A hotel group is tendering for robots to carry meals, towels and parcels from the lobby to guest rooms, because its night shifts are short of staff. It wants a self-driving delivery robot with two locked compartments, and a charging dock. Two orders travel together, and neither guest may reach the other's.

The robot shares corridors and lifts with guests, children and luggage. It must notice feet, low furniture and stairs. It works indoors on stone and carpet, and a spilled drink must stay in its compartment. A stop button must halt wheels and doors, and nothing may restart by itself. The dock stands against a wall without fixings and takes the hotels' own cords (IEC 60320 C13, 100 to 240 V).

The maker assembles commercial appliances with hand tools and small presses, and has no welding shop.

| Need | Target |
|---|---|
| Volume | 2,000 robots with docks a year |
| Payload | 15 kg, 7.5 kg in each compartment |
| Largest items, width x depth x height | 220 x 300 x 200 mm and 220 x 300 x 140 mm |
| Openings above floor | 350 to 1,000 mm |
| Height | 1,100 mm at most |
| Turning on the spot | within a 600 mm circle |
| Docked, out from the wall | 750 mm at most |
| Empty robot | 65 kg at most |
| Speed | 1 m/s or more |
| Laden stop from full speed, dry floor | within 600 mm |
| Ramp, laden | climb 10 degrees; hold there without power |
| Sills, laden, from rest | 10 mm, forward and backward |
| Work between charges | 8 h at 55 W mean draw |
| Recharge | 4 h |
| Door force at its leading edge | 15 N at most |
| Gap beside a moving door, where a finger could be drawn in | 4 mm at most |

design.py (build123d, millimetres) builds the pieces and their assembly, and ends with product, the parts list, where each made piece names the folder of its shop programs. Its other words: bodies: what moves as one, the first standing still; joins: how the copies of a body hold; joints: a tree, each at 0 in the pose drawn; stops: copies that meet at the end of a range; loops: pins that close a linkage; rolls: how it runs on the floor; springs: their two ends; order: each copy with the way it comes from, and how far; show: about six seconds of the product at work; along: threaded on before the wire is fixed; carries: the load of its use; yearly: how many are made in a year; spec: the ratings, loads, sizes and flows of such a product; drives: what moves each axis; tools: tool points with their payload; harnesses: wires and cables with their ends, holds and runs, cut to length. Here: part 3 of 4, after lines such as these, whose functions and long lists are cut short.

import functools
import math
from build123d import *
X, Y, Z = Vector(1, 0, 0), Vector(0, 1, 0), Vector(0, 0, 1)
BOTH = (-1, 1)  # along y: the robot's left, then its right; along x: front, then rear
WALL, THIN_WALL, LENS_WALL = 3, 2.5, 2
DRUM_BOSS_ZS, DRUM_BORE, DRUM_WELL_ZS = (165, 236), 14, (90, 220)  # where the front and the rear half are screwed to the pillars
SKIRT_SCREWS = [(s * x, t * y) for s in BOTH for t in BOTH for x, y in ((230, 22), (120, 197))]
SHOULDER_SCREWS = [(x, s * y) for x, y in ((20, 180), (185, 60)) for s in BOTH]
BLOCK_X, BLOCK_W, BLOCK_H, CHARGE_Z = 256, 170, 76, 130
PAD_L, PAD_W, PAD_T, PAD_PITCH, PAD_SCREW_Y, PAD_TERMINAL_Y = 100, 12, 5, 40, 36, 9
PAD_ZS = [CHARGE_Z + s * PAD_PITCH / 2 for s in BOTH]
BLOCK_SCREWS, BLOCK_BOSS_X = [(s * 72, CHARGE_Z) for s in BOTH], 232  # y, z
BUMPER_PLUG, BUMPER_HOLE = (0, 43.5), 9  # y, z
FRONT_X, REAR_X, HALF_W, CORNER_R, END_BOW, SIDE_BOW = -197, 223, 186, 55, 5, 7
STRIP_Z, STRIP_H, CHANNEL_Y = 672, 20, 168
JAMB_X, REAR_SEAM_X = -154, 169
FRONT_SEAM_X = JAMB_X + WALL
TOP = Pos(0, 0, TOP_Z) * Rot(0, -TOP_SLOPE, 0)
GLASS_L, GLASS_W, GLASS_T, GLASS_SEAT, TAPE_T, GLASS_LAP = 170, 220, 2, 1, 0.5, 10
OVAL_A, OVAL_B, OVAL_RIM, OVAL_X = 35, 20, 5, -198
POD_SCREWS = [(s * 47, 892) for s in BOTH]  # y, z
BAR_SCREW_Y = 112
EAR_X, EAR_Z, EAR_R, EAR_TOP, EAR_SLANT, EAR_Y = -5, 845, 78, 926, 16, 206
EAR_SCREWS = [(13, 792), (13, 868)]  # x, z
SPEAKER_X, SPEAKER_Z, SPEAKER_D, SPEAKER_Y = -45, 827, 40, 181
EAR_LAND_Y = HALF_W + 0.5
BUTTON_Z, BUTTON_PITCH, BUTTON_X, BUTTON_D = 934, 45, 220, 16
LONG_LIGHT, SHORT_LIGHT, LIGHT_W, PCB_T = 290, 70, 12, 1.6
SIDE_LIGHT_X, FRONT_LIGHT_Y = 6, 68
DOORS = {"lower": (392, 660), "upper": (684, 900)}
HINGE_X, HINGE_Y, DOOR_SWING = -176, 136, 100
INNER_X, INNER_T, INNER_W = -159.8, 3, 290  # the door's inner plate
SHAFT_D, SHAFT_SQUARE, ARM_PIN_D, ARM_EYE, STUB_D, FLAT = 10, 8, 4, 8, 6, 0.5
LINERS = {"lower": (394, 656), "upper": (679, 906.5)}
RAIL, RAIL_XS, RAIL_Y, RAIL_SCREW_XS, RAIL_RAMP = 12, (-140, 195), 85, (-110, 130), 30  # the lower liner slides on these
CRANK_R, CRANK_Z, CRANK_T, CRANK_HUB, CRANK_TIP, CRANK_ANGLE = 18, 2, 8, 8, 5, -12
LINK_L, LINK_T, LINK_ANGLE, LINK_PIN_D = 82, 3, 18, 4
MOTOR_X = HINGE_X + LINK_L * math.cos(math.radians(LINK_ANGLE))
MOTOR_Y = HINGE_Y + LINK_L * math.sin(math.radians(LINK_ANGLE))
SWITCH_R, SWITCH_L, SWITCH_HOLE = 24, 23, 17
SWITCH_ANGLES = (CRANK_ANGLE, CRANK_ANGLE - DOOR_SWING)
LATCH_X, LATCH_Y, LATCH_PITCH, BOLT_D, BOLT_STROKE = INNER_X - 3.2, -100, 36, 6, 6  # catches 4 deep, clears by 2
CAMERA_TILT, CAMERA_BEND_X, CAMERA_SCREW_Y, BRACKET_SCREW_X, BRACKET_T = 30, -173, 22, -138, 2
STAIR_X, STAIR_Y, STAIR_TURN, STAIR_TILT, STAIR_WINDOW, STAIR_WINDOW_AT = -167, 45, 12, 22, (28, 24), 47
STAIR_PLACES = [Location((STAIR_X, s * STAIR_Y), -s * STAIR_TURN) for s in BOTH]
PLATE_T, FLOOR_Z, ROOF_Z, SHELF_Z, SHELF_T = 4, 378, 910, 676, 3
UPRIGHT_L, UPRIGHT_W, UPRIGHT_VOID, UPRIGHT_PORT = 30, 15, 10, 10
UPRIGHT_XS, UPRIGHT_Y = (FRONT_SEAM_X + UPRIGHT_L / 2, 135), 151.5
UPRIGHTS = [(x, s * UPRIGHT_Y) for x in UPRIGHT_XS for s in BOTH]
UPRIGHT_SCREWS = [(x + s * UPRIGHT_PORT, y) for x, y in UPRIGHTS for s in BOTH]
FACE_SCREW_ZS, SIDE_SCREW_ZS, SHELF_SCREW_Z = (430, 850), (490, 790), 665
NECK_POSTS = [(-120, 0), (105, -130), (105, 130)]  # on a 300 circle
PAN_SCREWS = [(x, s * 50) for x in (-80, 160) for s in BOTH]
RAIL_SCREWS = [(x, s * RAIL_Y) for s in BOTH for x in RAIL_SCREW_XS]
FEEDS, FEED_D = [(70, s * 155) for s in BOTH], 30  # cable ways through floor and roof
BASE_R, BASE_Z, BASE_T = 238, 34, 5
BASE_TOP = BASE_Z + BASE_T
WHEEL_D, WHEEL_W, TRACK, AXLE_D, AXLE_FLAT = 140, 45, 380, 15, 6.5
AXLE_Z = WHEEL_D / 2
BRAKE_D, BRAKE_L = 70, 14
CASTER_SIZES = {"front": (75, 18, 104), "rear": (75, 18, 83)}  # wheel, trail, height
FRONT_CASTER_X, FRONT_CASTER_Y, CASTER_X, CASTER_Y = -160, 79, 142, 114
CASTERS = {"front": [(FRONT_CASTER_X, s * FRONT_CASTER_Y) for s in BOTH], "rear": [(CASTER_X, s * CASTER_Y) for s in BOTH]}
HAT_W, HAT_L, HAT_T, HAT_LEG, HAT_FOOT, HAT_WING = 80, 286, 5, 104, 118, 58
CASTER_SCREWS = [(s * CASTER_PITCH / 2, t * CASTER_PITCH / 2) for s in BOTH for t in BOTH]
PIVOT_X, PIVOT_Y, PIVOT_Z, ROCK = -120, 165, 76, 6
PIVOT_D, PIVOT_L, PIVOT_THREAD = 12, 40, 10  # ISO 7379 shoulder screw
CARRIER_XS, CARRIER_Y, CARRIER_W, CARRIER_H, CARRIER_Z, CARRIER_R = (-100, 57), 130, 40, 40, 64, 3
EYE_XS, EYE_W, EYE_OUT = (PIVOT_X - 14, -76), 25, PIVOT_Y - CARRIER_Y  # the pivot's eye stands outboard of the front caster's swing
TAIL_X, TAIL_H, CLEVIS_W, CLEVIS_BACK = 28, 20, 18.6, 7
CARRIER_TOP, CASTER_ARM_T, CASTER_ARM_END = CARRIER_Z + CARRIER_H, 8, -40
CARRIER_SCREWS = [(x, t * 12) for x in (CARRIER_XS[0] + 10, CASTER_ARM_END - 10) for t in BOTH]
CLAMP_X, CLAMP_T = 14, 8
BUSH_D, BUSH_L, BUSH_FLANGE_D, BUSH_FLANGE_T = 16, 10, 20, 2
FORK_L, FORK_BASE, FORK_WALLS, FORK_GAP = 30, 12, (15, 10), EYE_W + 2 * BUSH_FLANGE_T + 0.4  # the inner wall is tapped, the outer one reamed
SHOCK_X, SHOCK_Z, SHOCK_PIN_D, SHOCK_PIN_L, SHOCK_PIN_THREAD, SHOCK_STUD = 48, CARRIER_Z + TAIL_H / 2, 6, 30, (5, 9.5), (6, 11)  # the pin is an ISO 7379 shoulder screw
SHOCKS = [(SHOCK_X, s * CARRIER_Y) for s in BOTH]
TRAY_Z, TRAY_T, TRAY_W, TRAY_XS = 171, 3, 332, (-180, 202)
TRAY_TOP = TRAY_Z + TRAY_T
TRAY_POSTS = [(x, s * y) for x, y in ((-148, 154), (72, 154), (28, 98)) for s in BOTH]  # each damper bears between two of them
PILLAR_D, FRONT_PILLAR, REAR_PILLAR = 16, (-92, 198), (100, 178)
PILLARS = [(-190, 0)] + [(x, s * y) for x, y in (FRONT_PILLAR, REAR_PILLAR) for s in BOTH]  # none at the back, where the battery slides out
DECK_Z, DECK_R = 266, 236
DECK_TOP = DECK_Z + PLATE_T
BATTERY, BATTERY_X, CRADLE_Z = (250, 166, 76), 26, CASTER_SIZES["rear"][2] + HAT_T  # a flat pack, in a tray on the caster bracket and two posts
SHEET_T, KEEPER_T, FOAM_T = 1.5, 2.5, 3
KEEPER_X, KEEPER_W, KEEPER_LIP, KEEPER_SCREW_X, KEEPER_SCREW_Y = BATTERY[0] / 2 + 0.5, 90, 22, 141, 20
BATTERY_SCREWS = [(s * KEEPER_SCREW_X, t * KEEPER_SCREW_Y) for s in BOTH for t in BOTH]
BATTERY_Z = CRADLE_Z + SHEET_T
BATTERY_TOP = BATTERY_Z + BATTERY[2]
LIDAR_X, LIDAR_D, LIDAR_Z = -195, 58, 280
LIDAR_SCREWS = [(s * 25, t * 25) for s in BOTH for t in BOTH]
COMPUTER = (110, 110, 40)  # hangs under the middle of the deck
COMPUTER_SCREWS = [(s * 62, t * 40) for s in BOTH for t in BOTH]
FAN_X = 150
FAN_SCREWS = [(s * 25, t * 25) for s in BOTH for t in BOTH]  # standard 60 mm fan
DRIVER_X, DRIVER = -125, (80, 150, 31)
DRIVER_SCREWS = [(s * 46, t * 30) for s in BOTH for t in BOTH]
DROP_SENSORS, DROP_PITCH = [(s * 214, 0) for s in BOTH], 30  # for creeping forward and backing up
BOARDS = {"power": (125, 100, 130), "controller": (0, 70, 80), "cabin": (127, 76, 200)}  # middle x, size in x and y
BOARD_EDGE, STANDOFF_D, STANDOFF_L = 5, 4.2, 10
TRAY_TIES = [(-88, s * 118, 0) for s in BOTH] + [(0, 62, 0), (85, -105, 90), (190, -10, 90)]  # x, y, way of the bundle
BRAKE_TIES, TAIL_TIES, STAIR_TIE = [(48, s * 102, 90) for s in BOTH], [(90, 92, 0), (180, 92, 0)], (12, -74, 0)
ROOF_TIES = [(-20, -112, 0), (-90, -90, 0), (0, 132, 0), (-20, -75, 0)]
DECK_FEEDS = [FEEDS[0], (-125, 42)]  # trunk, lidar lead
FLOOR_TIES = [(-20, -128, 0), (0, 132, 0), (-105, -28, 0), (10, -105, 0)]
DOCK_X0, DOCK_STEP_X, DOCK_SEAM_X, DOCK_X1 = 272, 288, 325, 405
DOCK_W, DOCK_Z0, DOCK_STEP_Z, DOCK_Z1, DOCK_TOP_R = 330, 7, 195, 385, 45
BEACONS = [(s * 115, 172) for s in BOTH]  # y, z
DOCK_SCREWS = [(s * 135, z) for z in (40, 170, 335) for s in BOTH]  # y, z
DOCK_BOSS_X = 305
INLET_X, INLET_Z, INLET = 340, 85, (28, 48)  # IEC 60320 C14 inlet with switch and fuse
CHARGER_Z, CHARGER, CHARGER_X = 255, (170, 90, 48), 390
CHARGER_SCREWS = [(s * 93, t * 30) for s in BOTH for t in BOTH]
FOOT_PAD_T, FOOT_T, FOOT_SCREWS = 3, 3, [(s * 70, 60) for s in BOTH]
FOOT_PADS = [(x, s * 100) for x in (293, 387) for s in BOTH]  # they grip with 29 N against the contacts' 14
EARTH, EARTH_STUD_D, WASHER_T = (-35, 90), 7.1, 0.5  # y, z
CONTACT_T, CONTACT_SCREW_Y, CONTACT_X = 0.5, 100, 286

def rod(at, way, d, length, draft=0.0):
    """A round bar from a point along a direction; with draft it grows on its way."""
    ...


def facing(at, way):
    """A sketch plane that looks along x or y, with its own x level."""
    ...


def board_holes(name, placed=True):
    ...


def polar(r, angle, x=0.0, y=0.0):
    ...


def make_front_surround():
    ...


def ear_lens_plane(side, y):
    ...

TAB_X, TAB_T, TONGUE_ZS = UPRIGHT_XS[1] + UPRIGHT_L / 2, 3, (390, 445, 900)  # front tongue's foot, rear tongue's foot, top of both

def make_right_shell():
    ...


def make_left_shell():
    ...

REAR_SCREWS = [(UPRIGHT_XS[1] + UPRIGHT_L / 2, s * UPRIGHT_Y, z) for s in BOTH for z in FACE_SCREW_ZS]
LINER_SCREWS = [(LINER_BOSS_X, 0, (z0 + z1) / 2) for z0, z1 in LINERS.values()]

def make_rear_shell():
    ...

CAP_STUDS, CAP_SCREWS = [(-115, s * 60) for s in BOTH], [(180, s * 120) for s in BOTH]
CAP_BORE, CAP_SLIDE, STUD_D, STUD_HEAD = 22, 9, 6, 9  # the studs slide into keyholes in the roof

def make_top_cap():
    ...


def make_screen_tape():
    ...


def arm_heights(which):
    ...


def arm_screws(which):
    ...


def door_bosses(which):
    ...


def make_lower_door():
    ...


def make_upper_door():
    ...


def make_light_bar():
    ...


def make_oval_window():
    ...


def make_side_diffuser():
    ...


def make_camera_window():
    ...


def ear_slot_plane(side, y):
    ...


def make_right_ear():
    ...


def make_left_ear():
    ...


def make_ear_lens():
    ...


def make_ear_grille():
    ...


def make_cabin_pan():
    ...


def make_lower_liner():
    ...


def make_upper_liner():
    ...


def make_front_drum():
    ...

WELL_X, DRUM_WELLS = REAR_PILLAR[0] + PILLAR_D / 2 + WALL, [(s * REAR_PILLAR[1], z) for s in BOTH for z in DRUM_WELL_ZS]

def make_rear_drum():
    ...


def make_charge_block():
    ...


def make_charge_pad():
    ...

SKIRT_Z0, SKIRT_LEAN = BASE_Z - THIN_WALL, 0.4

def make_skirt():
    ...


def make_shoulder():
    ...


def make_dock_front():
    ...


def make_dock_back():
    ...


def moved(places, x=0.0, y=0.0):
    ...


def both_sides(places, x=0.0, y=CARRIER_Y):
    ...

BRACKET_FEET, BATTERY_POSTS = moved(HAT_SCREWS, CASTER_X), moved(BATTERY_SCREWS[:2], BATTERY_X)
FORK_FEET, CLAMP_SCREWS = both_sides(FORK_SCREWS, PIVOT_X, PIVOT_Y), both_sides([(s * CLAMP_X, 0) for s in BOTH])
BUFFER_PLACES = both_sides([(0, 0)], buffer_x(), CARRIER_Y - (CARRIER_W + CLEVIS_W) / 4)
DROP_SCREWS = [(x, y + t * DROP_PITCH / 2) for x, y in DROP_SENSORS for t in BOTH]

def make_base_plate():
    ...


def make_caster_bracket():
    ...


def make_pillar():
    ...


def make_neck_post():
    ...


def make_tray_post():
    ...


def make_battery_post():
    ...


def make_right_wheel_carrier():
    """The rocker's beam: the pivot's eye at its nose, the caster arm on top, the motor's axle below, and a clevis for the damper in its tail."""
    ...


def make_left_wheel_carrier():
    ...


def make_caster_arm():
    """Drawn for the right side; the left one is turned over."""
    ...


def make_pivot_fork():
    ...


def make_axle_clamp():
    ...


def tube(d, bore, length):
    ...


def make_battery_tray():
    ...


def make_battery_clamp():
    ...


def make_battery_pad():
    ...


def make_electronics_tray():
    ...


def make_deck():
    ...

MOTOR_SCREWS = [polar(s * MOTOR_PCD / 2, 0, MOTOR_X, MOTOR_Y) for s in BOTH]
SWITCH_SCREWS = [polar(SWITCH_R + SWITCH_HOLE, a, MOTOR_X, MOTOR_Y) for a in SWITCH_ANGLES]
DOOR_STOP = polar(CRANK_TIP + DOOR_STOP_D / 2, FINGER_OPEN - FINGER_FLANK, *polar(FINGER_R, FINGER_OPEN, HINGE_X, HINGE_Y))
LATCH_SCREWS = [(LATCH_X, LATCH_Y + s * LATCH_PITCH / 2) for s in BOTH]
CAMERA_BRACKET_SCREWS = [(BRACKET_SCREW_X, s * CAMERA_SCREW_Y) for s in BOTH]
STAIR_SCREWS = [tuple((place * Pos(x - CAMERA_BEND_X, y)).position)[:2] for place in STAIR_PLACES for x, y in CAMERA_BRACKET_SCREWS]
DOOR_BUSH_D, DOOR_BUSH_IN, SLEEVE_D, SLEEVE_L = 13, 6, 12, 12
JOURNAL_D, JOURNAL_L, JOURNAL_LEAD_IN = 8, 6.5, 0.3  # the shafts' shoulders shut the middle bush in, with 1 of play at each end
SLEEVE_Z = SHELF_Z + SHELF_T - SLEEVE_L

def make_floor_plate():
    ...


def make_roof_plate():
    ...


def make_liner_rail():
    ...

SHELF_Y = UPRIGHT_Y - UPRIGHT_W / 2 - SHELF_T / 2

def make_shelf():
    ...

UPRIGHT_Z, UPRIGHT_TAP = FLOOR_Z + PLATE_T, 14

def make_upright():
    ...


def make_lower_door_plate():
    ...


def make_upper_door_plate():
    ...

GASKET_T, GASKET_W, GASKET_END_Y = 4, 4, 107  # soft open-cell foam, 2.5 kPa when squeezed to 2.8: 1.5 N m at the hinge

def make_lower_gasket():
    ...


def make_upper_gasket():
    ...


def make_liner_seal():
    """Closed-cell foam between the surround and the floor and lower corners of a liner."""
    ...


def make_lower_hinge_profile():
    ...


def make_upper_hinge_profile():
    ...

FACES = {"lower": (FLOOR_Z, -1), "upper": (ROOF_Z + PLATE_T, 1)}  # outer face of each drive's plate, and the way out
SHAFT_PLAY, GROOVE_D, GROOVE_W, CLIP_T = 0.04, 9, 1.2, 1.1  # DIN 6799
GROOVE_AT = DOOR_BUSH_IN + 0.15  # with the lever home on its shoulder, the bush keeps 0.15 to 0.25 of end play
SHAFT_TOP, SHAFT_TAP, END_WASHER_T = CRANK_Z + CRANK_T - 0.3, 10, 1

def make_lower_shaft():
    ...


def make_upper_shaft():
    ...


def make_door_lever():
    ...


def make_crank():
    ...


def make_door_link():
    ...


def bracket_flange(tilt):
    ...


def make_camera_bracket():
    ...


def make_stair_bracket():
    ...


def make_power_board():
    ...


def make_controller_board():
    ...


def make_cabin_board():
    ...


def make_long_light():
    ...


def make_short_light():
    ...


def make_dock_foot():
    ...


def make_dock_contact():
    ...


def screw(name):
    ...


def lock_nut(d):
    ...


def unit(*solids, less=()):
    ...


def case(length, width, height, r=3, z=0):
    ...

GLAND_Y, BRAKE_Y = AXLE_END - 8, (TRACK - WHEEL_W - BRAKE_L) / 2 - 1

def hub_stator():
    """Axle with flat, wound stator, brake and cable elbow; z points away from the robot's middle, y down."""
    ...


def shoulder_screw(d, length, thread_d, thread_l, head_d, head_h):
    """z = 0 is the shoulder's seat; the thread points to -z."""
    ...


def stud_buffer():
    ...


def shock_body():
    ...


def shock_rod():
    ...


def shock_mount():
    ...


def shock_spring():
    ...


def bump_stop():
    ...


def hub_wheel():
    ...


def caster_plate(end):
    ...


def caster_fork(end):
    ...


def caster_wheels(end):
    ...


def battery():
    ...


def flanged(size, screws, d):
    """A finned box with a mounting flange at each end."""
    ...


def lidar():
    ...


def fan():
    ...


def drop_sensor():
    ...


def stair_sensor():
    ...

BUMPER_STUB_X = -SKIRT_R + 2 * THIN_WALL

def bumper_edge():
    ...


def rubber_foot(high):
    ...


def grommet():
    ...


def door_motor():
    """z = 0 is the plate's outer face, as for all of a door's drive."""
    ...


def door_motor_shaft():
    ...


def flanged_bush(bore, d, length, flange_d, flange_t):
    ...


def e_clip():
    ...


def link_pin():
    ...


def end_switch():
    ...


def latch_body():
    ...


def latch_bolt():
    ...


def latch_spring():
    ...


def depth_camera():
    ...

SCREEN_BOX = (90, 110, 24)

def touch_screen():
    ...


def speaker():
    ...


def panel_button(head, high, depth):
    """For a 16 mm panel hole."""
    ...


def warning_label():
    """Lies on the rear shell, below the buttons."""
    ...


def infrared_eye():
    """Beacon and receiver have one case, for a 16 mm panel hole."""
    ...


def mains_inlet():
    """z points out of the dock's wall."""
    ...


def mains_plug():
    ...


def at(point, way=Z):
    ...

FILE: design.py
def on_face(which, x, y, out=0.0, angle=0.0):
    """A place on the outer face of the floor or roof plate."""
    z, way = FACES[which]
    return Pos(x, y, z + way * out) * Rot(0, 0, angle) * Rot(90 - 90 * way, 0, 0)


def wheel_place(side):
    return Plane(origin=(0, side * TRACK / 2, AXLE_Z), x_dir=X * side, z_dir=Y * side).location


def caster_axles(end):
    d, trail, _ = CASTER_SIZES[end]
    return [at((x + trail, y, d / 2), Y) for x, y in CASTERS[end]]


def from_above(places, z):
    return [at((x, y, z)) for x, y in places]


def from_below(places, z):
    return [at((x, y, z), -Z) for x, y in places]


def along_x(places, x, way):
    return [at((x, y, z), X * way) for y, z in places]


BOARD_Z = {"power": TRAY_Z + STANDOFF_L, "controller": TRAY_Z + STANDOFF_L, "cabin": ROOF_Z + STANDOFF_L}
ROOF_TOP = ROOF_Z + PLATE_T
SCREEN_PLACE = TOP * Pos(0, 0, TAPE_T - GLASS_SEAT)
PIVOTS = [(HINGE_X, HINGE_Y), (MOTOR_X, MOTOR_Y)]
CRANK_PINS = [polar(CRANK_R, CRANK_ANGLE, *pivot) for pivot in PIVOTS]
CASTER_BOLTS = {end: [p for c in CASTERS[end] for p in moved(CASTER_SCREWS, *c)] for end in CASTERS}
BRACKET_PLACES = [Pos(CAMERA_BEND_X, 0, ROOF_TOP)] + [Pos(0, 0, FLOOR_Z - BRACKET_T) * place for place in STAIR_PLACES]
CAMERA, *STAIR_SENSORS = [place * bracket_flange(tilt) for place, tilt in zip(BRACKET_PLACES, (CAMERA_TILT, STAIR_TILT, STAIR_TILT))]
INLET_PLACE = facing((INLET_X, -DOCK_W / 2 + (INLET_X - DOCK_SEAM_X) * math.tan(math.radians(1)), INLET_Z), -Y.rotate(Axis.Z, 1)).location
ANTENNAS = [TOP * Pos(20, s * 128, -WALL) * Rot(180, 0, 0) for s in BOTH]

SCREWS = {  # machine and set screws that have no lock nut carry a thread-locking patch
    "Caster screw": ("ISO7380 M6x10", from_above(CASTER_BOLTS["rear"], CRADLE_Z)),
    "Front caster screw": ("ISO7380 M6x16", from_above(CASTER_BOLTS["front"], CARRIER_TOP + CASTER_ARM_T)),
    "Carrier screw": ("ISO4762 M6x20", from_above(both_sides(CARRIER_SCREWS), CARRIER_TOP + CASTER_ARM_T)),
    "Fork screw": ("ISO7380 M6x16", from_below(FORK_FEET, BASE_Z)),
    "Bracket screw": ("ISO4762 M5x10", from_above(BRACKET_FEET, BASE_TOP + HAT_T)),
    "Clamp screw": ("ISO4762 M5x20", from_below(CLAMP_SCREWS, AXLE_Z - AXLE_FLAT - CLAMP_T)),
    "Post screw": ("ISO7380 M6x16", from_above(TRAY_POSTS, TRAY_TOP) + from_below(TRAY_POSTS + PILLARS, BASE_Z) + from_above(PILLARS, DECK_TOP)),
    "Battery screw": ("ISO7380 M4x12", from_above(moved(BATTERY_SCREWS, BATTERY_X), BATTERY_Z + KEEPER_T) + from_below(BATTERY_POSTS, BASE_Z)),
    "Board screw": ("ISO7380 M3x6", [p for name in BOARDS for p in from_above(board_holes(name), BOARD_Z[name] + PCB_T)]),
    "Unit screw": ("ISO7380 M3x5", from_above(moved(DRIVER_SCREWS, DRIVER_X), TRAY_TOP + 2) + from_above(DROP_SCREWS, BASE_TOP + 2)),
    "Computer screw": ("ISO7380 M4x6", from_below(COMPUTER_SCREWS, DECK_Z - 2)),
    "Fan screw": ("ISO7380 M4x20", from_below(moved(FAN_SCREWS, FAN_X), DECK_Z - 15)),
    "Lidar screw": ("ISO4762 M3x8", from_above(moved(LIDAR_SCREWS, LIDAR_X), LIDAR_Z + 3)),
    "Neck screw": ("ISO4762 M8x20", from_below(NECK_POSTS, DECK_Z) + from_above(NECK_POSTS, UPRIGHT_Z)),
    "Shoulder screw": ("ISO7380 M4x8", from_above(SHOULDER_SCREWS, DECK_TOP + WALL)),
    "Skirt screw": ("ISO7380 M4x8", from_below(SKIRT_SCREWS, SKIRT_Z0)),
    "Front drum screw": ("TAPPING 4.2x45", along_x([(s * FRONT_PILLAR[1], z) for s in BOTH for z in DRUM_BOSS_ZS], FRONT_PILLAR[0] + PILLAR_D / 2, 1)),
    "Rear drum screw": ("ISO7380 M4x12", along_x(DRUM_WELLS, WELL_X, 1)),
    "Terminal screw": ("ISO7380 M3x5", along_x([(PAD_TERMINAL_Y, z) for z in PAD_ZS], BLOCK_X, -1)),
    "Pad screw": ("ISO7380 M3x6", along_x([(s * PAD_SCREW_Y, z) for z in PAD_ZS for s in BOTH], BLOCK_X - WALL, -1)),  # the tips stay below the contact face
    "Block screw": ("TAPPING 4.2x13", along_x(BLOCK_SCREWS, BLOCK_BOSS_X - WALL, -1)),
    "Upright screw": ("ISO10642 M5x16", from_below(UPRIGHT_SCREWS, FLOOR_Z) + from_above(UPRIGHT_SCREWS, ROOF_TOP)),
    "Rail screw": ("ISO7380 M4x12", from_below(RAIL_SCREWS, FLOOR_Z)),
    "Door stop": ("ISO4762 M6x8", [on_face(which, *DOOR_STOP) for which in DOORS]),
    "Shelf screw": ("ISO7380 M4x25", [at((x, s * (UPRIGHT_Y + UPRIGHT_W / 2), SHELF_SCREW_Z), Y * s) for s in BOTH for x in UPRIGHT_XS]),
    "Surround screw": ("ISO7380 M4x12", along_x([(s * UPRIGHT_Y, z) for s in BOTH for z in FACE_SCREW_ZS], JAMB_X, -1)),
    "Lens screw": ("TAPPING 4.2x13", along_x([(s * BAR_SCREW_Y, STRIP_Z) for s in BOTH] + POD_SCREWS, FRONT_SEAM_X, 1)),
    "Door screw": ("TAPPING 4.2x13", [p for which in DOORS for p in along_x(door_bosses(which), INNER_X + INNER_T, 1)]),
    "Arm screw": ("ISO7380 M4x10", along_x([p for which in DOORS for p in arm_screws(which)], INNER_X + INNER_T, 1)),
    "Shaft screw": ("ISO7380 M4x10", [on_face(which, HINGE_X, HINGE_Y, CRANK_Z + CRANK_T + END_WASHER_T) for which in DOORS]),
    "Crank set screw": ("ISO4026 M3x5", [on_face(which, *pivot, CRANK_Z + CRANK_T / 2, angle) * at((-flat - 5, 0, 0), -X)
                                         for which in DOORS for pivot, angle, flat in zip(PIVOTS, (90, CRANK_ANGLE), ((SHAFT_SQUARE - SHAFT_PLAY) / 2, STUB_D / 2 - FLAT))]),
    "Motor screw": ("ISO7380 M3x8", [on_face(which, *p) for which in DOORS for p in MOTOR_SCREWS]),
    "Switch screw": ("ISO7380 M3x12", [on_face(which, *p, 7) for which in DOORS for p in SWITCH_SCREWS]),
    "Latch screw": ("ISO7380 M3x6", [on_face(which, *p, 2) for which in DOORS for p in LATCH_SCREWS]),
    "Camera screw": ("ISO7380 M3x6", [place * Pos(0, s * CAMERA_SCREW_Y, BRACKET_T) for place in (CAMERA, *STAIR_SENSORS) for s in BOTH]
                     + from_above(CAMERA_BRACKET_SCREWS, ROOF_TOP + BRACKET_T) + from_below(STAIR_SCREWS, FLOOR_Z - BRACKET_T)),
    "Pan screw": ("TAPPING 4.2x16", from_above(PAN_SCREWS, UPRIGHT_Z)),
    "Ear screw": ("TAPPING 4.2x13", [at((x, s * (HALF_W - WALL), z), -Y * s) for s in BOTH for x, z in EAR_SCREWS]),
    "Shell screw": ("ISO7380 M4x12", along_x([(s * UPRIGHT_Y, z) for s in BOTH for z in SIDE_SCREW_ZS], TAB_X + TAB_T, 1)),
    "Cap screw": ("TAPPING 4.2x38", from_below(CAP_SCREWS, ROOF_Z)),
    "Rear screw": ("ISO7380 M4x12", [at((x + THIN_WALL, y, z), X) for x, y, z in REAR_SCREWS]),
    "Liner screw": ("TAPPING 4.2x13", [at((x + THIN_WALL, y, z), X) for x, y, z in LINER_SCREWS]),
    "Contact screw": ("TAPPING 4.2x9.5", along_x([(s * CONTACT_SCREW_Y, z) for z in PAD_ZS for s in BOTH], CONTACT_X + CONTACT_T, 1)),
    "Charger screw": ("TAPPING 4.2x13", along_x(moved(CHARGER_SCREWS, y=CHARGER_Z), CHARGER_X - 2, -1)),
    "Earth screw": ("ISO7380 M4x8", along_x([EARTH], DOCK_X1 + FOOT_T - STANDOFF_L - WASHER_T, -1)),
    "Dock screw": ("TAPPING 4.2x16", along_x(DOCK_SCREWS, DOCK_BOSS_X + WALL, 1) + along_x(FOOT_SCREWS, DOCK_X1 + FOOT_T, 1)),
}


def each(piece, places):
    return [place * piece for place in places]


def screws(name):
    size, places = SCREWS[name]
    return each(screw(size), places)


if __name__ == "__main__":
    here = Location()
    assembly = Compound(children=[
        Pos(0, 0, BASE_Z) * make_base_plate(),  # Base plate-1
        Pos(CASTER_X, 0, BASE_TOP) * make_caster_bracket(),  # Caster bracket-1
        *each(caster_plate("rear"), from_above(CASTERS["rear"], 0)),  # Caster plate
        *each(caster_fork("rear"), from_above(CASTERS["rear"], 0)),  # Caster fork
        *each(caster_wheels("rear"), caster_axles("rear")),  # Caster wheel
        *each(caster_plate("front"), from_above(CASTERS["front"], 0)),  # Front caster plate
        *each(caster_fork("front"), from_above(CASTERS["front"], 0)),  # Front caster fork
        *each(caster_wheels("front"), caster_axles("front")),  # Front caster wheel
        *each(hub_stator(), [wheel_place(s) for s in BOTH]),  # Hub stator
        *each(hub_wheel(), [wheel_place(s) for s in BOTH]),  # Hub wheel
        Pos(0, -CARRIER_Y, CARRIER_Z) * make_left_wheel_carrier(),  # Left wheel carrier-1
        Pos(0, CARRIER_Y, CARRIER_Z) * make_right_wheel_carrier(),  # Right wheel carrier-1
        *each(make_axle_clamp(), [Pos(0, s * CARRIER_Y, AXLE_Z - AXLE_FLAT - CLAMP_T) for s in BOTH]),  # Axle clamp
        *each(make_caster_arm(), [Pos(0, 0, CARRIER_TOP + CASTER_ARM_T) * Rot(180, 0, 0), Pos(0, 0, CARRIER_TOP)]),  # Caster arm
        *each(make_pivot_fork(), [Pos(PIVOT_X, s * PIVOT_Y, BASE_TOP) * Rot(0, 0, 90 - 90 * s) for s in BOTH]),  # Pivot fork
        *each(flanged_bush(PIVOT_D, BUSH_D, BUSH_L, BUSH_FLANGE_D, BUSH_FLANGE_T), [at((PIVOT_X, s * PIVOT_Y + t * EYE_W / 2, PIVOT_Z), Y * t) for s in BOTH for t in BOTH]),  # Pivot bush
        *each(shoulder_screw(PIVOT_D, PIVOT_L, PIVOT_THREAD, 16, 18, 9), [at((PIVOT_X, s * (PIVOT_Y - FORK_GAP / 2), PIVOT_Z), Y * s) for s in BOTH]),  # Pivot screw
        *each(shock_body(), from_above(SHOCKS, SHOCK_Z)),  # Damper body
        *each(shock_rod(), from_above(SHOCKS, SHOCK_Z)),  # Damper rod
        *each(shock_mount(), from_above(SHOCKS, SHOCK_Z)),  # Damper mount
        *each(shock_spring(), from_above(SHOCKS, SHOCK_Z)),  # Damper spring
        *each(bump_stop(), from_above(SHOCKS, SHOCK_Z)),  # Bump stop
        *each(shoulder_screw(SHOCK_PIN_D, SHOCK_PIN_L, *SHOCK_PIN_THREAD, 10, 4.5), [at((SHOCK_X, s * (CARRIER_Y + CLEVIS_W / 2), SHOCK_Z), -Y * s) for s in BOTH]),  # Damper screw
        *each(lock_nut(SHOCK_STUD[0]), from_above(SHOCKS, TRAY_TOP)),  # Damper nut
        *each(stud_buffer(), from_above(BUFFER_PLACES, BASE_TOP)),  # Rebound stop
        *each(make_battery_post(), from_above(BATTERY_POSTS, BASE_TOP)),  # Battery post
        Pos(BATTERY_X, 0, CRADLE_Z) * Rot(0, 0, 90) * make_battery_tray(),  # Battery tray-1
        Pos(BATTERY_X, 0, BATTERY_Z) * battery(),  # Battery-1

        *each(make_battery_pad(), [Pos(BATTERY_X + s * (KEEPER_X - KEEPER_LIP / 2 - 1), 0, BATTERY_TOP - 1) for s in BOTH]),  # Battery pad
        *each(make_battery_clamp(), [Pos(BATTERY_X, 0, BATTERY_Z) * Rot(0, 0, turn) for turn in (180, 0)]),  # Battery clamp
        *each(make_tray_post(), from_above(TRAY_POSTS, BASE_TOP)),  # Tray post
        Pos(0, 0, TRAY_Z) * make_electronics_tray(),  # Electronics tray-1
        *each(tube(STANDOFF_D, 3, STANDOFF_L), [p for name in BOARDS for p in from_above(board_holes(name), BOARD_Z[name] - STANDOFF_L)]),  # Board standoff
        Pos(BOARDS["power"][0], 0, BOARD_Z["power"]) * make_power_board(),  # Power board-1
        Pos(BOARDS["controller"][0], 0, BOARD_Z["controller"]) * make_controller_board(),  # Controller board-1
        Pos(DRIVER_X, 0, TRAY_TOP) * flanged(DRIVER, DRIVER_SCREWS, 3),  # Wheel driver-1
        *each(drop_sensor(), from_above(DROP_SENSORS, BASE_TOP)),  # Drop sensor
        *each(make_pillar(), from_above(PILLARS, BASE_TOP)),  # Pillar
        Pos(0, 0, DECK_Z) * make_deck(),  # Deck-1
        *each(tube(STANDOFF_D, 3, LIDAR_Z - DECK_Z), from_above(moved(LIDAR_SCREWS, LIDAR_X), DECK_Z)),  # Lidar standoff
        Pos(LIDAR_X, 0, LIDAR_Z) * lidar(),  # Lidar-1
        Pos(0, 0, DECK_Z) * Rot(180, 0, 0) * flanged(COMPUTER, COMPUTER_SCREWS, 4),  # Computer-1
        Pos(FAN_X, 0, DECK_Z) * Rot(180, 0, 0) * fan(),  # Fan-1
        *each(grommet(), from_above(DECK_FEEDS, DECK_Z) + from_above(FEEDS, FLOOR_Z) + from_above(FEEDS, ROOF_Z)),  # Grommet
        *each(make_neck_post(), from_above(NECK_POSTS, DECK_TOP)),  # Neck post
        here * make_shoulder(),  # Shoulder-1
        here * make_front_drum(),  # Front drum-1
        here * make_rear_drum(),  # Rear drum-1
        here * make_skirt(),  # Skirt-1
        here * bumper_edge(),  # Bumper edge-1
        here * make_charge_block(),  # Charge block-1
        *each(make_charge_pad(), [facing((BLOCK_X + PAD_T / 2, 0, z), X).location for z in PAD_ZS]),  # Charge pad
        at((BLOCK_X, 0, CHARGE_Z), X) * infrared_eye(),  # Dock receiver-1
        here * make_cabin_pan(),  # Cabin pan-1
        Pos(0, 0, FLOOR_Z) * make_floor_plate(),  # Floor plate-1
        *each(make_upright(), [Pos(x, y, UPRIGHT_Z) * Rot(0, 0, 180 * (y < 0)) for x, y in UPRIGHTS]),  # Upright
        Pos(0, 0, SHELF_Z) * make_shelf(),  # Shelf-1
        *each(lock_nut(4), [at((x, s * (SHELF_Y - SHELF_T / 2), SHELF_SCREW_Z), -Y * s) for s in BOTH for x in UPRIGHT_XS]),  # Shelf nut
        Pos(0, 0, ROOF_Z) * make_roof_plate(),  # Roof plate-1
        Pos(BOARDS["cabin"][0], 0, BOARD_Z["cabin"]) * make_cabin_board(),  # Cabin board-1
        *each(make_liner_rail(), [Pos(0, s * RAIL_Y, UPRIGHT_Z) for s in BOTH]),  # Liner rail
        *each(make_liner_seal(), [facing((FRONT_SEAM_X, 0, z0), X).location for z0, _ in LINERS.values()]),  # Liner seal
        here * make_lower_liner(),  # Lower liner-1
        here * make_upper_liner(),  # Upper liner-1
        here * make_front_surround(),  # Front surround-1
        here * make_light_bar(),  # Light bar-1
        facing((OVAL_X, 0, STRIP_Z), -X).location * make_oval_window(),  # Oval window-1
        facing((JAMB_X, 0, STRIP_Z), -X).location * unit(case(44, 26, 30), rod((0, 0, 30), Z, 12, 6)),  # Code reader-1
        here * make_camera_window(),  # Camera window-1
        BRACKET_PLACES[0] * make_camera_bracket(),  # Camera bracket-1
        *each(make_stair_bracket(), BRACKET_PLACES[1:]),  # Stair bracket
        *each(stair_sensor(), STAIR_SENSORS),  # Stair sensor
        CAMERA * depth_camera(),  # Depth camera-1
        here * make_lower_door(),  # Lower door-1
        here * make_upper_door(),  # Upper door-1
        Plane.YZ.offset(INNER_X).location * make_lower_door_plate(),  # Lower door plate-1
        Plane.YZ.offset(INNER_X).location * make_upper_door_plate(),  # Upper door plate-1
        Plane.YZ.offset(JAMB_X - GASKET_T).location * make_lower_gasket(),  # Lower gasket-1
        Plane.YZ.offset(JAMB_X - GASKET_T).location * make_upper_gasket(),  # Upper gasket-1
        Pos(HINGE_X, HINGE_Y, 0) * make_lower_hinge_profile(),  # Lower hinge profile-1
        Pos(HINGE_X, HINGE_Y, 0) * make_upper_hinge_profile(),  # Upper hinge profile-1
        *each(tube(ARM_PIN_D, ARM_PIN_D - 1.6, 2 * ARM_EYE), along_x([(HINGE_Y, z) for which in DOORS for z in arm_heights(which)], HINGE_X - ARM_EYE, 1)),  # Arm pin
        on_face("lower", HINGE_X, HINGE_Y) * make_lower_shaft(),  # Lower shaft-1
        on_face("upper", HINGE_X, HINGE_Y) * make_upper_shaft(),  # Upper shaft-1
        *each(flanged_bush(SHAFT_D, DOOR_BUSH_D, DOOR_BUSH_IN, 16, CRANK_Z), [Pos(HINGE_X, HINGE_Y, z + PLATE_T) for z in (FLOOR_Z, ROOF_Z)]),  # Door bush
        Pos(HINGE_X, HINGE_Y, SLEEVE_Z) * tube(SLEEVE_D, JOURNAL_D + 0.02, SLEEVE_L),  # Middle bush-1
        *each(e_clip(), [on_face(which, HINGE_X, HINGE_Y, -GROOVE_AT - CLIP_T) for which in DOORS]),  # Shaft clip
        *each(make_door_lever(), [Pos(HINGE_X, HINGE_Y, z + way * (CRANK_Z + CRANK_T / 2) - CRANK_T / 2) for z, way in FACES.values()]),  # Door lever
        *each(tube(12, 4.3, END_WASHER_T), [on_face(which, HINGE_X, HINGE_Y, CRANK_Z + CRANK_T) for which in DOORS]),  # Shaft washer
        *each(make_crank(), [on_face(which, MOTOR_X, MOTOR_Y, CRANK_Z, CRANK_ANGLE) for which in DOORS]),  # Crank
        *each(make_door_link(), [on_face(which, *CRANK_PINS[0], CRANK_Z + CRANK_T + 0.15, LINK_ANGLE) for which in DOORS]),  # Door link
        *each(link_pin(), [on_face(which, *pin, CRANK_Z + CRANK_T) for which in DOORS for pin in CRANK_PINS]),  # Link pin
        *each(door_motor(), [on_face(which, MOTOR_X, MOTOR_Y) for which in DOORS]),  # Door motor
        *each(door_motor_shaft(), [on_face(which, MOTOR_X, MOTOR_Y, 0, CRANK_ANGLE) for which in DOORS]),  # Door motor shaft
        *each(end_switch(), [on_face(which, *polar(SWITCH_R, a, MOTOR_X, MOTOR_Y), 0, a) for which in DOORS for a in SWITCH_ANGLES]),  # End switch
        *each(latch_body(), [on_face(which, LATCH_X, LATCH_Y) for which in DOORS]),  # Latch solenoid
        *each(latch_bolt(), [on_face(which, LATCH_X, LATCH_Y) for which in DOORS]),  # Latch bolt
        *each(latch_spring(), [on_face(which, LATCH_X, LATCH_Y) for which in DOORS]),  # Latch spring
        here * make_left_shell(),  # Left shell-1
        here * make_right_shell(),  # Right shell-1
        *each(make_side_diffuser(), [Pos(0, 0, 2 * STRIP_Z) * Rot(180, 0, 0), here]),  # Side diffuser
        *each(make_long_light(), [Plane(origin=(SIDE_LIGHT_X, s * CHANNEL_Y, STRIP_Z), x_dir=X, z_dir=Y * s).location for s in BOTH]),  # Long light
        *each(make_short_light(), [facing((JAMB_X, s * FRONT_LIGHT_Y, STRIP_Z), -X).location for s in BOTH] + [ear_lens_plane(s, EAR_LAND_Y).location for s in BOTH]),  # Short light
        here * make_left_ear(),  # Left ear-1
        here * make_right_ear(),  # Right ear-1
        *each(make_ear_lens(), [ear_lens_plane(s, EAR_Y - THIN_WALL).location for s in BOTH]),  # Ear lens
        *each(make_ear_grille(), [ear_slot_plane(s, EAR_Y - THIN_WALL).location for s in BOTH]),  # Ear grille
        *each(speaker(), [at((SPEAKER_X, s * SPEAKER_Y, SPEAKER_Z), -Y * s) for s in BOTH]),  # Speaker
        here * make_top_cap(),  # Top cap-1
        *each(shoulder_screw(STUD_D, PLATE_T + 0.2, 4.2, 13, STUD_HEAD, 2), from_below(CAP_STUDS, ROOF_TOP)),  # Cap stud
        TOP * Pos(0, 0, -GLASS_SEAT) * make_screen_tape(),  # Screen tape-1
        SCREEN_PLACE * touch_screen(),  # Touch screen-1
        *each(case(60, 14, 1, 1), ANTENNAS),  # Antenna
        here * make_rear_shell(),  # Rear shell-1
        at((BUTTON_X, 0, BUTTON_Z), X) * panel_button(29, 20, 28),  # Stop button-1
        *each(panel_button(14, 4, 22), along_x([(s * BUTTON_PITCH, BUTTON_Z) for s in BOTH], BUTTON_X, 1)),  # Push button
        here * warning_label(),  # Warning label-1
        *each(tube(21, BUTTON_D, 4), along_x([(k * BUTTON_PITCH, BUTTON_Z) for k in (-1, 0, 1)], BUTTON_X - THIN_WALL, -1) + along_x([(0, CHARGE_Z)], BLOCK_X - WALL, -1) + along_x(BEACONS, DOCK_X0 + WALL, 1)),  # Button nut
        here * make_dock_front(),  # Dock front-1
        here * make_dock_back(),  # Dock back-1
        here * make_dock_foot(),  # Dock foot-1
        *each(make_dock_contact(), [facing((CONTACT_X + CONTACT_T, 0, z), -X).location for z in PAD_ZS]),  # Dock contact
        facing((CHARGER_X, 0, CHARGER_Z), -X).location * flanged(CHARGER, CHARGER_SCREWS, 4),  # Charger-1
        *each(infrared_eye(), along_x(BEACONS, DOCK_X0, -1)),  # Dock beacon
        *each(rubber_foot(FOOT_PAD_T), from_above(FOOT_PADS, FOOT_PAD_T)),  # Dock pad
        *each(rubber_foot(12), along_x([(s * PAD_SCREW_Y, CHARGE_Z) for s in BOTH], DOCK_X0, 1)),  # Dock buffer
        at((DOCK_X1 + FOOT_T, *EARTH), -X) * tube(EARTH_STUD_D, 4, STANDOFF_L),  # Earth stud-1
        at((DOCK_X1 + FOOT_T - STANDOFF_L, *EARTH), -X) * tube(8, 4.3, WASHER_T),  # Earth washer-1
        INLET_PLACE * mains_inlet(),  # Mains inlet-1
        INLET_PLACE * mains_plug(),  # Mains plug-1
        *screws("Caster screw"),  # Caster screw
        *screws("Bracket screw"),  # Bracket screw
        *screws("Clamp screw"),  # Clamp screw
        *screws("Post screw"),  # Post screw
        *screws("Battery screw"),  # Battery screw
        *screws("Front caster screw"),  # Front caster screw
        *screws("Carrier screw"),  # Carrier screw
        *screws("Fork screw"),  # Fork screw
        *screws("Board screw"),  # Board screw
        *screws("Unit screw"),  # Unit screw
        *screws("Computer screw"),  # Computer screw
        *screws("Fan screw"),  # Fan screw
        *screws("Lidar screw"),  # Lidar screw
        *screws("Neck screw"),  # Neck screw
        *screws("Shoulder screw"),  # Shoulder screw
        *screws("Skirt screw"),  # Skirt screw
        *screws("Front drum screw"),  # Front drum screw
        *screws("Rear drum screw"),  # Rear drum screw
        *screws("Terminal screw"),  # Terminal screw
        *screws("Pad screw"),  # Pad screw
        *screws("Block screw"),  # Block screw
        *screws("Upright screw"),  # Upright screw
        *screws("Shelf screw"),  # Shelf screw
        *screws("Surround screw"),  # Surround screw
        *screws("Lens screw"),  # Lens screw
        *screws("Door screw"),  # Door screw
        *screws("Arm screw"),  # Arm screw
        *screws("Shaft screw"),  # Shaft screw
        *screws("Rail screw"),  # Rail screw
        *screws("Door stop"),  # Door stop
        *screws("Crank set screw"),  # Crank set screw
        *screws("Motor screw"),  # Motor screw
        *screws("Switch screw"),  # Switch screw
        *screws("Latch screw"),  # Latch screw
        *screws("Camera screw"),  # Camera screw
        *screws("Pan screw"),  # Pan screw
        *screws("Ear screw"),  # Ear screw
        *screws("Shell screw"),  # Shell screw
        *screws("Cap screw"),  # Cap screw
        *screws("Rear screw"),  # Rear screw
        *screws("Liner screw"),  # Liner screw
        *screws("Contact screw"),  # Contact screw
        *screws("Charger screw"),  # Charger screw
        *screws("Earth screw"),  # Earth screw
        *screws("Dock screw"),  # Dock screw
    ])


# ======== Wiring
def door_nets(k):
    return f"M{k}A M{k}B +3V3 GND ENC{k}A ENC{k}B +12V_AUX GND SHUT{k} +12V_AUX GND OPEN{k}"


TRUNK_NETS, LINK_NETS = "+24V GND STOP CANH CANL PWR_A PWR_B RELEASE", "+12V GND CANH CANL DRIVE_EN VSENSE STOP_OK DOCKED BRAKE_OFF PRECHARGE STOP"
SOCKETS = {  # kind, place and angle on the board, nets from pin 1
    "Power board-1": {
        "J1": ("XT60M", 20, 52, 270, "GND VBAT"), "J2": ("XT60F", -28, 52, 270, "GND VMOT"), "J3": ("XT30", 38, -18, 90, "GND VCHG"),
        "J4": ("XH8", -24, -57, 0, TRUNK_NETS), "J5": ("XH2", -43, -12, 90, "+12V GND"), "J6": ("PH11", -43, -33, 90, LINK_NETS),
        "J7": ("PH4", 30, -58, 0, "PWR_A PWR_B CANH CANL"), "J8": ("XH4", -43, 3, 90, "+24V_BRAKE BRAKE " * 2)},
    "Controller board-1": {
        "J1": ("PH11", 29, -11, 90, LINK_NETS), "J2": ("XH4", -29, 0, 90, "CANH CANL GND STOP"), "J3": ("PH4", 10, 34, 0, "TX RX GND -"),
        "J4": ("PH3", -29, 18, 90, "+3V3 GND DROP1"), "J5": ("PH7", 29, 14, 90, "+3V3 GND DROP2 +3V3 GND IR_LEFT IR_RIGHT"), "J6": ("PH2", -12, 34, 0, "BUMP GND"),
        "J7": ("PH6", -10, -35, 0, "+3V3 GND STAIR1 +3V3 GND STAIR2")},
    "Cabin board-1": {
        "J1": ("XH8", 0, -92, 0, TRUNK_NETS), "J2": ("PH12", 0, 92, 0, door_nets(1)), "J3": ("PH12", -32, 55, 90, door_nets(2)),
        "J4": ("PH2", -32, -68, 90, "+24V_LATCH LATCH1"), "J5": ("PH2", -32, -52, 90, "+24V_LATCH LATCH2"),
        "J6": ("PH6", -18, -81, 0, "+12V_AUX LIGHT " * 3), "J7": ("PH6", -20, 80, 0, "+12V_AUX LIGHT " * 3), "J8": ("XH4", -32, 22, 90, "+12V GND TX RX"),
        "J9": ("PH8", 4, 2, 0, "+24V_AUX LOOP LOOP STOP PWR_A PWR_B RELEASE +24V_AUX")},
}


# Supply rails
#   Mains 100-240 V, 2 A: cord, inlet with switch and fuse, charger. Its 5 V standby output feeds the dock's two beacons.
#   VCHG 28.8 V, 6 A: charger, dock contacts, charge pads, 10 A fuse and ideal diode on the power board, battery. The pads are dead off the dock.
#     Until a battery pulls the voltage down, the charger gives 50 mA at most. With the load switch open the robot takes 2 mA of that, so a flat or switched-off pack sees 28.8 V and wakes.
#   VBAT 25.6 V, 20 A: battery, switched on by the left push button (PWR_A, PWR_B). Its gauge reports charge, current and temperature over CAN.
#   VMOT 25.6 V, 12.5 A: 20 A fuse and stop relay on the power board, wheel driver. VSENSE shows the controller a welded contact.
#     PRECHARGE first fills the driver from STOP through 15 ohm (1.7 A, 0.1 s); the relay closes once VSENSE is within 2 V of the pack, on less than 30 A.
#   +24V 25.6 V, 3 A: 4 A fuse, load switch, both converters. The switch closes 2.7 s after VBAT has passed 21 V, and opens below that.
#     +24V_AUX, behind a 1.1 A fuse: stop loop and release button, and through them +24V_BRAKE, 0.42 A.
#   +24V_DOOR 25.6 V, 1.4 A: stop relay on the cabin board, door bridges. +24V_LATCH, behind it and a 0.75 A fuse: latches.
#   +12V, 3 A each: power board for computer (with its 5 V USB) and controller; cabin board for the screen. +12V_AUX, behind a 1.1 A fuse: lights and end switches.
#   +3V3, 0.3 A each: on controller and cabin board, for their sensors and encoders.
# Drivers and inputs
#   Hub motors with Hall sensors and encoders: wheel driver, by the wheel leads; it takes its orders over CAN, and brakes with rated torque at most.
#   Wheel brakes, applied by spring: power board, by the brake loom, on their own output. A start goes PRECHARGE, DRIVE_EN, driver reports that it holds, BRAKE_OFF;
#     parking goes the other way round.
#   Door motors, their encoders and end switches: cabin board, by the door loom. Latches: cabin board, by the latch leads.
#   The cabin board reports both doors shut over CAN before the controller lets the wheels turn.
#   Front drop sensor and bumper: controller, by the sensor loom. Stair sensors: by the stair loom. Rear drop sensor: by the tail loom. Docking receiver: by charge lead and tail loom.
#   DOCKED, the charger's voltage on the pads, ends the docking move. Lidar and fan: computer. Depth camera and screen: computer, by the trunk.
#   Code reader, speakers and antennas: screen. Lights: cabin board, by the side looms.
#   Stop button: both contacts feed STOP, by button loom and trunk. It holds both relays and the brakes, so wheels, doors and latches lose power and the brakes close.
#     It also feeds the wheel driver's torque-off input, by controller link and driver bus, which stops the motors even behind a welded relay.
#     Both processors read it as STOP_OK, and nothing starts again by itself.
#   The right push button (RELEASE) feeds the brakes by wire while it is held, also after a stop, so that the robot can be pushed.
#     The robot shuts down at 5% of charge, which keeps enough for that.
COLOURS = {"GND": "black", "+24V": "red", "+24V_AUX": "red", "+24V_LATCH": "red", "+24V_BRAKE": "red", "+12V_AUX": "orange", "VBAT": "red", "VMOT": "red", "VCHG": "red", "+12V": "orange", "+3V3": "violet", "+5V": "red", "CANH": "yellow", "CANL": "green"}
SIGNAL_COLOURS = ("white", "blue", "brown", "grey")
POWER, CONTROLLER, CABIN = SOCKETS
SIDES = {"left": -1, "right": 1}


def xyz(*values):
    return [round(v, 2) + 0.0 for v in Vector(*values)]


def header(board, ref, **more):
    return {"board": board, "ref": ref, **more}


def port(on, by, point, out, row, place=Location(), **more):
    """An end on a bought unit, given in the frame of place."""
    turn = Rot(*place.orientation)
    return {"on": on, "by": by, "at": xyz((place * Pos(*point)).position), "out": xyz((turn * Pos(*out)).position), "row": xyz((turn * Pos(*row)).position), **more}


def tie(on, point, along):
    return {"tie": on, "at": xyz(point), "along": xyz(along)}


def tape(on, point, along):
    return {"by": "tape", "on": on, "at": xyz(point), "along": xyz(along)}


def fork(point, along):
    return {"at": xyz(point), "along": xyz(along)}


def pins(end, count, first=1):
    return [f"{end}.{k}" for k in range(first, first + count)]


def strands(nets, starts, ends, size, amps):
    amps = amps if isinstance(amps, list) else [amps] * len(ends)
    return [[net, a, b, f"{size} {COLOURS.get(net, SIGNAL_COLOURS[k % 4])}", load] for k, (net, a, b, load) in enumerate(zip(nets.split(), starts, ends, amps))]


def fan_out(board, ref, ends, size="AWG26", amps=0.05):
    """Wires from a header's pins in turn."""
    return strands(SOCKETS[board][ref][-1], pins(ref, len(ends)), ends, size, amps)


def riser(on, x, y, heights):
    return {f"r{k}": tie(on, (x, y, z), Z) for k, z in enumerate(heights, 1)}


def braid(*via):
    return {"via": list(via), "cover": "braid"}


def loom(name, after, ends, runs, wires=(), holds=None, cables=()):
    return {"name": name, "after": after, "ends": ends, "holds": holds or {}, "runs": runs, "wires": list(wires), "cables": list(cables)}


DRIVER_PLACE, COMPUTER_PLACE = Pos(DRIVER_X, 0, TRAY_TOP + 16), Pos(0, 0, DECK_Z - 16)
DRIVER_BACK, DRIVER_SIDE, COMPUTER_SIDE = DRIVER[0] / 2, DRIVER[1] / 2, COMPUTER[0] / 2
BOX_BACK, BOX_SIDE, BOX_Z = SCREEN_BOX[0] / 2, SCREEN_BOX[1] / 2, -16
LABEL = "a printed label"
RISER_X, RISER_ZS = UPRIGHT_XS[1] - UPRIGHT_L / 2, (450, 580, 710, 835)  # looms rise along the rear uprights' front faces
BATTERY_END = BATTERY_X + BATTERY[0] / 2
COVER_PLUG = {"by": "Mini-Fit 2x3", "at": [212, 28, 142], "row": [0, 1, 0]}  # hangs behind the tray; the loop beyond it lets the rear drum stand 200 off
ON_TRAY, ON_PILLARS, ON_DECK, IN_CABIN, CABIN_ON, SIDES_ON = "Damper nut-2", "Post screw-17", "Lidar screw-4", "Latch screw-4", "Neck screw-6", "Shell screw-4"

HARNESSES = [
    loom("Battery lead", ON_TRAY, {"pack": port("Battery-1", "XT60", (BATTERY_END, 57, 145), X, Z), "J1": header(POWER, "J1")},
         [["pack", 215, [214, 57, 170], [185, 55, 238], "J1"]], fan_out(POWER, "J1", pins("pack", 2), "AWG12 silicone", 16)),
    loom("Battery signal lead", ON_TRAY, {"pack": port("Battery-1", "JST PH 4", (BATTERY_END, -66, 145), X, Z), "J7": header(POWER, "J7")},
         [{"via": ["pack", 175, [196, -68, 148], [212, -70, 175], [185, -66, 212], "J7"], "cover": "twisted"}], fan_out(POWER, "J7", pins("pack", 4))),
    loom("Wheel power", ON_TRAY, {"J2": header(POWER, "J2"), "drv": port("Wheel driver-1", "XT60", (DRIVER_BACK, 58, 0), X, Y, DRIVER_PLACE)},
         [["J2", 145, [80, 64, 228], [52, 64, 194], "t", 80, "drv"]], fan_out(POWER, "J2", pins("drv", 2), "AWG14 silicone", 12.5), {"t": tie("Electronics tray-1", (*TRAY_TIES[2][:2], TRAY_TOP + 3.6), -X)}),
    loom("Controller link", ON_TRAY, {"J6": header(POWER, "J6"), "ctl": header(CONTROLLER, "J1")}, [["J6", 85, [55, -22, 216], "ctl"]], fan_out(POWER, "J6", pins("ctl", 11), "AWG24", 0.2)),
    loom("Driver bus", ON_TRAY, {"J2": header(CONTROLLER, "J2"), "drv": port("Wheel driver-1", "JST XH 4", (DRIVER_BACK, 0, 3), X, Y, DRIVER_PLACE)},
         [{"via": ["J2", 70, [-42, 0, 207], "drv"], "cover": "twisted"}], fan_out(CONTROLLER, "J2", pins("drv", 4), "AWG24")),
    loom("Brake loom", ON_TRAY, {"J8": header(POWER, "J8"), **{f"b{n}": port(f"Hub stator-{n}", "lead", (0, s * BRAKE_Y, AXLE_Z + BRAKE_D / 2), Z, X) for n, s in enumerate(BOTH, 1)}},
         [["J8", 50, [72, 3, 208], "y"], *[[f"b{n}", 60, [0, s * 148, 118], f"g{n}", 175, [-46, s * 130, 122], [-20, s * 126, 166], [26, s * 120, 186], f"t{n}", 110, "y"] for n, s in enumerate(BOTH, 1)]],
         fan_out(POWER, "J8", pins("b1", 2) + pins("b2", 2), "AWG26 flex", 0.21),
         {"y": fork((56, 3, 190), Z), **{f"g{n}": tie(f"{side.title()} wheel carrier-1", (-26, s * CARRIER_Y, CARRIER_TOP + 1.2), -X) for n, (side, s) in enumerate(SIDES.items(), 1)},
          **{f"t{n}": tie("Electronics tray-1", (*BRAKE_TIES[n - 1][:2], TRAY_TOP + 1.5), -Y * s) for n, s in enumerate(BOTH, 1)}}),
    loom("Sensor loom", ON_PILLARS, {"J4": header(CONTROLLER, "J4"), "J6": header(CONTROLLER, "J6"), "edge": port("Bumper edge-1", "JST PH 2", (BUMPER_STUB_X, *BUMPER_PLUG), X, Y),
                                     "eye": port("Drop sensor-1", "JST PH 3", (*DROP_SENSORS[0], BASE_TOP + 12), Z, Y)},
         [["J4", 75, [-45, 18, 212], "y"], ["J6", 95, [-30, 32, 212], "y"], braid("y", 52, "g", 110, [-170, 10, 214], [-194, 2, 214], "t1", 73, "t2"),
          ["t2", 75, "eye"], ["t2", 95, [-224, 0, 80], [-229, 0, 55], "edge"]],
         fan_out(CONTROLLER, "J4", pins("eye", 3)) + fan_out(CONTROLLER, "J6", pins("edge", 2)),
         {"y": fork((-80, 15, 213), -X), "g": tape("Wheel driver-1", (DRIVER_X - 4, 15, TRAY_TOP + DRIVER[2] + 2.2), -X),
          **{f"t{k}": tie("Pillar-1", (PILLARS[0][0] - PILLAR_D / 2 - 2.2, 0, z), -Z) for k, z in ((1, 190), (2, 120))}}),
    loom("Tail loom", ON_PILLARS, {"J5": header(CONTROLLER, "J5"), "J3": header(POWER, "J3"), "eye": port("Drop sensor-2", "JST PH 3", (*DROP_SENSORS[1], BASE_TOP + 12), Z, Y),
                                   "cover": {**COVER_PLUG, "out": [0, 0, 1], "mates": "Charge lead.plug"}},
         [["J5", 145, [34, 30, 208], [38, 75, 195], [60, 92, 178], "t1", 93, "t2", 175, [208, 92, 165], [200, 84, 100], [188, 55, 68], "g", 70, [195, 5, 76], "eye"],
          ["t2", 110, [204, 76, 186], [207, 40, 184], "cover"], ["J3", 120, [176, -38, 224], [190, -46, 196], "t3", 75, [200, 18, 184], "cover"]],
         fan_out(CONTROLLER, "J5", pins("eye", 3) + pins("cover", 4, 3)) + fan_out(POWER, "J3", pins("cover", 2), "AWG18 silicone", 6),
         {**{f"t{k}": tie("Electronics tray-1", (x, y, TRAY_TOP + 2), X) for k, (x, y, _) in enumerate(TAIL_TIES, 1)}, "t3": tie("Electronics tray-1", (*TRAY_TIES[4][:2], TRAY_TOP + 2.6), Y),
          "g": tape("Caster bracket-1", (CASTER_X + HAT_W / 2 + 1.6, 35, CRADLE_Z - 20), -Y)}),
    loom("Stair loom", "Camera screw-12", {"J7": header(CONTROLLER, "J7", after=CABIN_ON), **{f"eye{n}": port(f"Stair sensor-{n}", "lead", (9, 0, -7), X, Y, place) for n, place in enumerate(STAIR_SENSORS, 1)}},
         [["eye1", 70, [-138, -36, 369], "t1"], ["eye2", 115, [-146, 25, 368], [-138, -16, 369], "t1"],
          braid("t1", 150, "t2", 330, [45, -128, 368], [61, -153, 345], [61, -158, 268], [56, -140, 215], [40, -84, 184], "t3", 75, [-12, -62, 200], "J7")],
         fan_out(CONTROLLER, "J7", pins("eye1", 3) + pins("eye2", 3)),
         {**{f"t{k}": tie("Floor plate-1", (*FLOOR_TIES[k + 1][:2], FLOOR_Z - 2.3), X) for k in (1, 2)}, "t3": {**tie("Electronics tray-1", (*STAIR_TIE[:2], TRAY_TOP + 2.3), -X), "after": CABIN_ON}}),
    loom("Computer feed", ON_DECK, {"J5": header(POWER, "J5"), "dc": port("Computer-1", "Micro-Fit 2", (COMPUTER_SIDE, -5, 0), X, Y, COMPUTER_PLACE)},
         [["J5", 85, [92, -8, 232], "dc"]], fan_out(POWER, "J5", pins("dc", 2), "AWG22", 1.8)),
    loom("Computer link", ON_DECK, {"J3": header(CONTROLLER, "J3"), "com": port("Computer-1", "JST XH 3", (10, COMPUTER_SIDE, 0), Y, X, COMPUTER_PLACE)},
         [{"via": ["J3", 110, [10, 48, 210], [10, 80, 230], "com"], "cover": "twisted"}], fan_out(CONTROLLER, "J3", pins("com", 3))),
    loom("Lidar lead", ON_DECK, {"a": port("Lidar-1", "lead", (LIDAR_D / 2, 0, 12), X, Y, Pos(LIDAR_X, 0, LIDAR_Z) * Rot(0, 0, 30)), "b": port("Computer-1", "USB-A", (-COMPUTER_SIDE, 38, -4), -X, Y, COMPUTER_PLACE)},
         [["a", 130, [*DECK_FEEDS[1], DECK_Z], "b"]], cables=[{"kind": "USB cable", "d": 3.5, "from": "a", "to": "b", "amps": 0.5}]),
    loom("Fan lead", ON_DECK, {"a": port("Fan-1", "lead", (FAN_X - 30, 14, DECK_Z - 8), -X, Y), "b": port("Computer-1", "JST PH 2", (COMPUTER_SIDE, 25, 0), X, Y, COMPUTER_PLACE)},
         [["a", 70, "b"]], strands("+12V GND", pins("a", 2), pins("b", 2), "AWG26", 0.13)),
    loom("Trunk", CABIN_ON, {
        "J4": header(POWER, "J4"), "top": header(CABIN, "J1"), "lan": port("Computer-1", "RJ45", (5, -COMPUTER_SIDE, 0), -Y, X, COMPUTER_PLACE),
        "usb": port("Computer-1", "USB-A", (38, -COMPUTER_SIDE, 0), -Y, X, COMPUTER_PLACE), "scr": port("Touch screen-1", "RJ45", (-25, -BOX_SIDE, BOX_Z), -Y, X, SCREEN_PLACE),
        "cam": port("Depth camera-1", "JST GH 5", (0, -34, 0), Z, X, CAMERA)},
        [braid("J4", 85, [95, -72, 212], "t0", 148, [76, -156, 215], "low"), ["lan", 135, [38, -132, 241], [65, -153, 264], "low"], ["usb", 120, [56, -125, 242], [69, -150, 264], "low"],
         braid("low", 178, [72, -155, 380], "r1", 133, "r2", 133, "r3", 128, "r4", 95, "high"),
         ["high", 120, [100, -122, 955], "top"], ["high", 180, [45, -150, 945], [-15, -135, 938], "scr"], ["high", 135, [50, -128, 942], "t1", 80, "t2", 138, [-135, -74, 924], [-172, -48, 933], "cam"]],
        fan_out(POWER, "J4", pins("top", 8), "AWG22", [2.5, 2.5, 0.5] + [0.05] * 4 + [0.5]),
        {"low": fork((*FEEDS[0], 290), Z), "t0": tie("Electronics tray-1", (*TRAY_TIES[3][:2], TRAY_TOP + 3.2), -Y), **riser("Upright-3", RISER_X - 5, -UPRIGHT_Y - 3, RISER_ZS),
         "high": fork((73, -155, 912), Z), **{f"t{k + 1}": tie("Roof plate-1", (*ROOF_TIES[k][:2], ROOF_TOP + 2), -X) for k in (0, 1)}},
        [{"kind": "Cat6 slim patch cable", "d": 3.8, "from": "lan", "to": "scr"}, {"kind": "USB cable", "d": 3.5, "from": "usb", "to": "cam", "amps": 0.5}]),
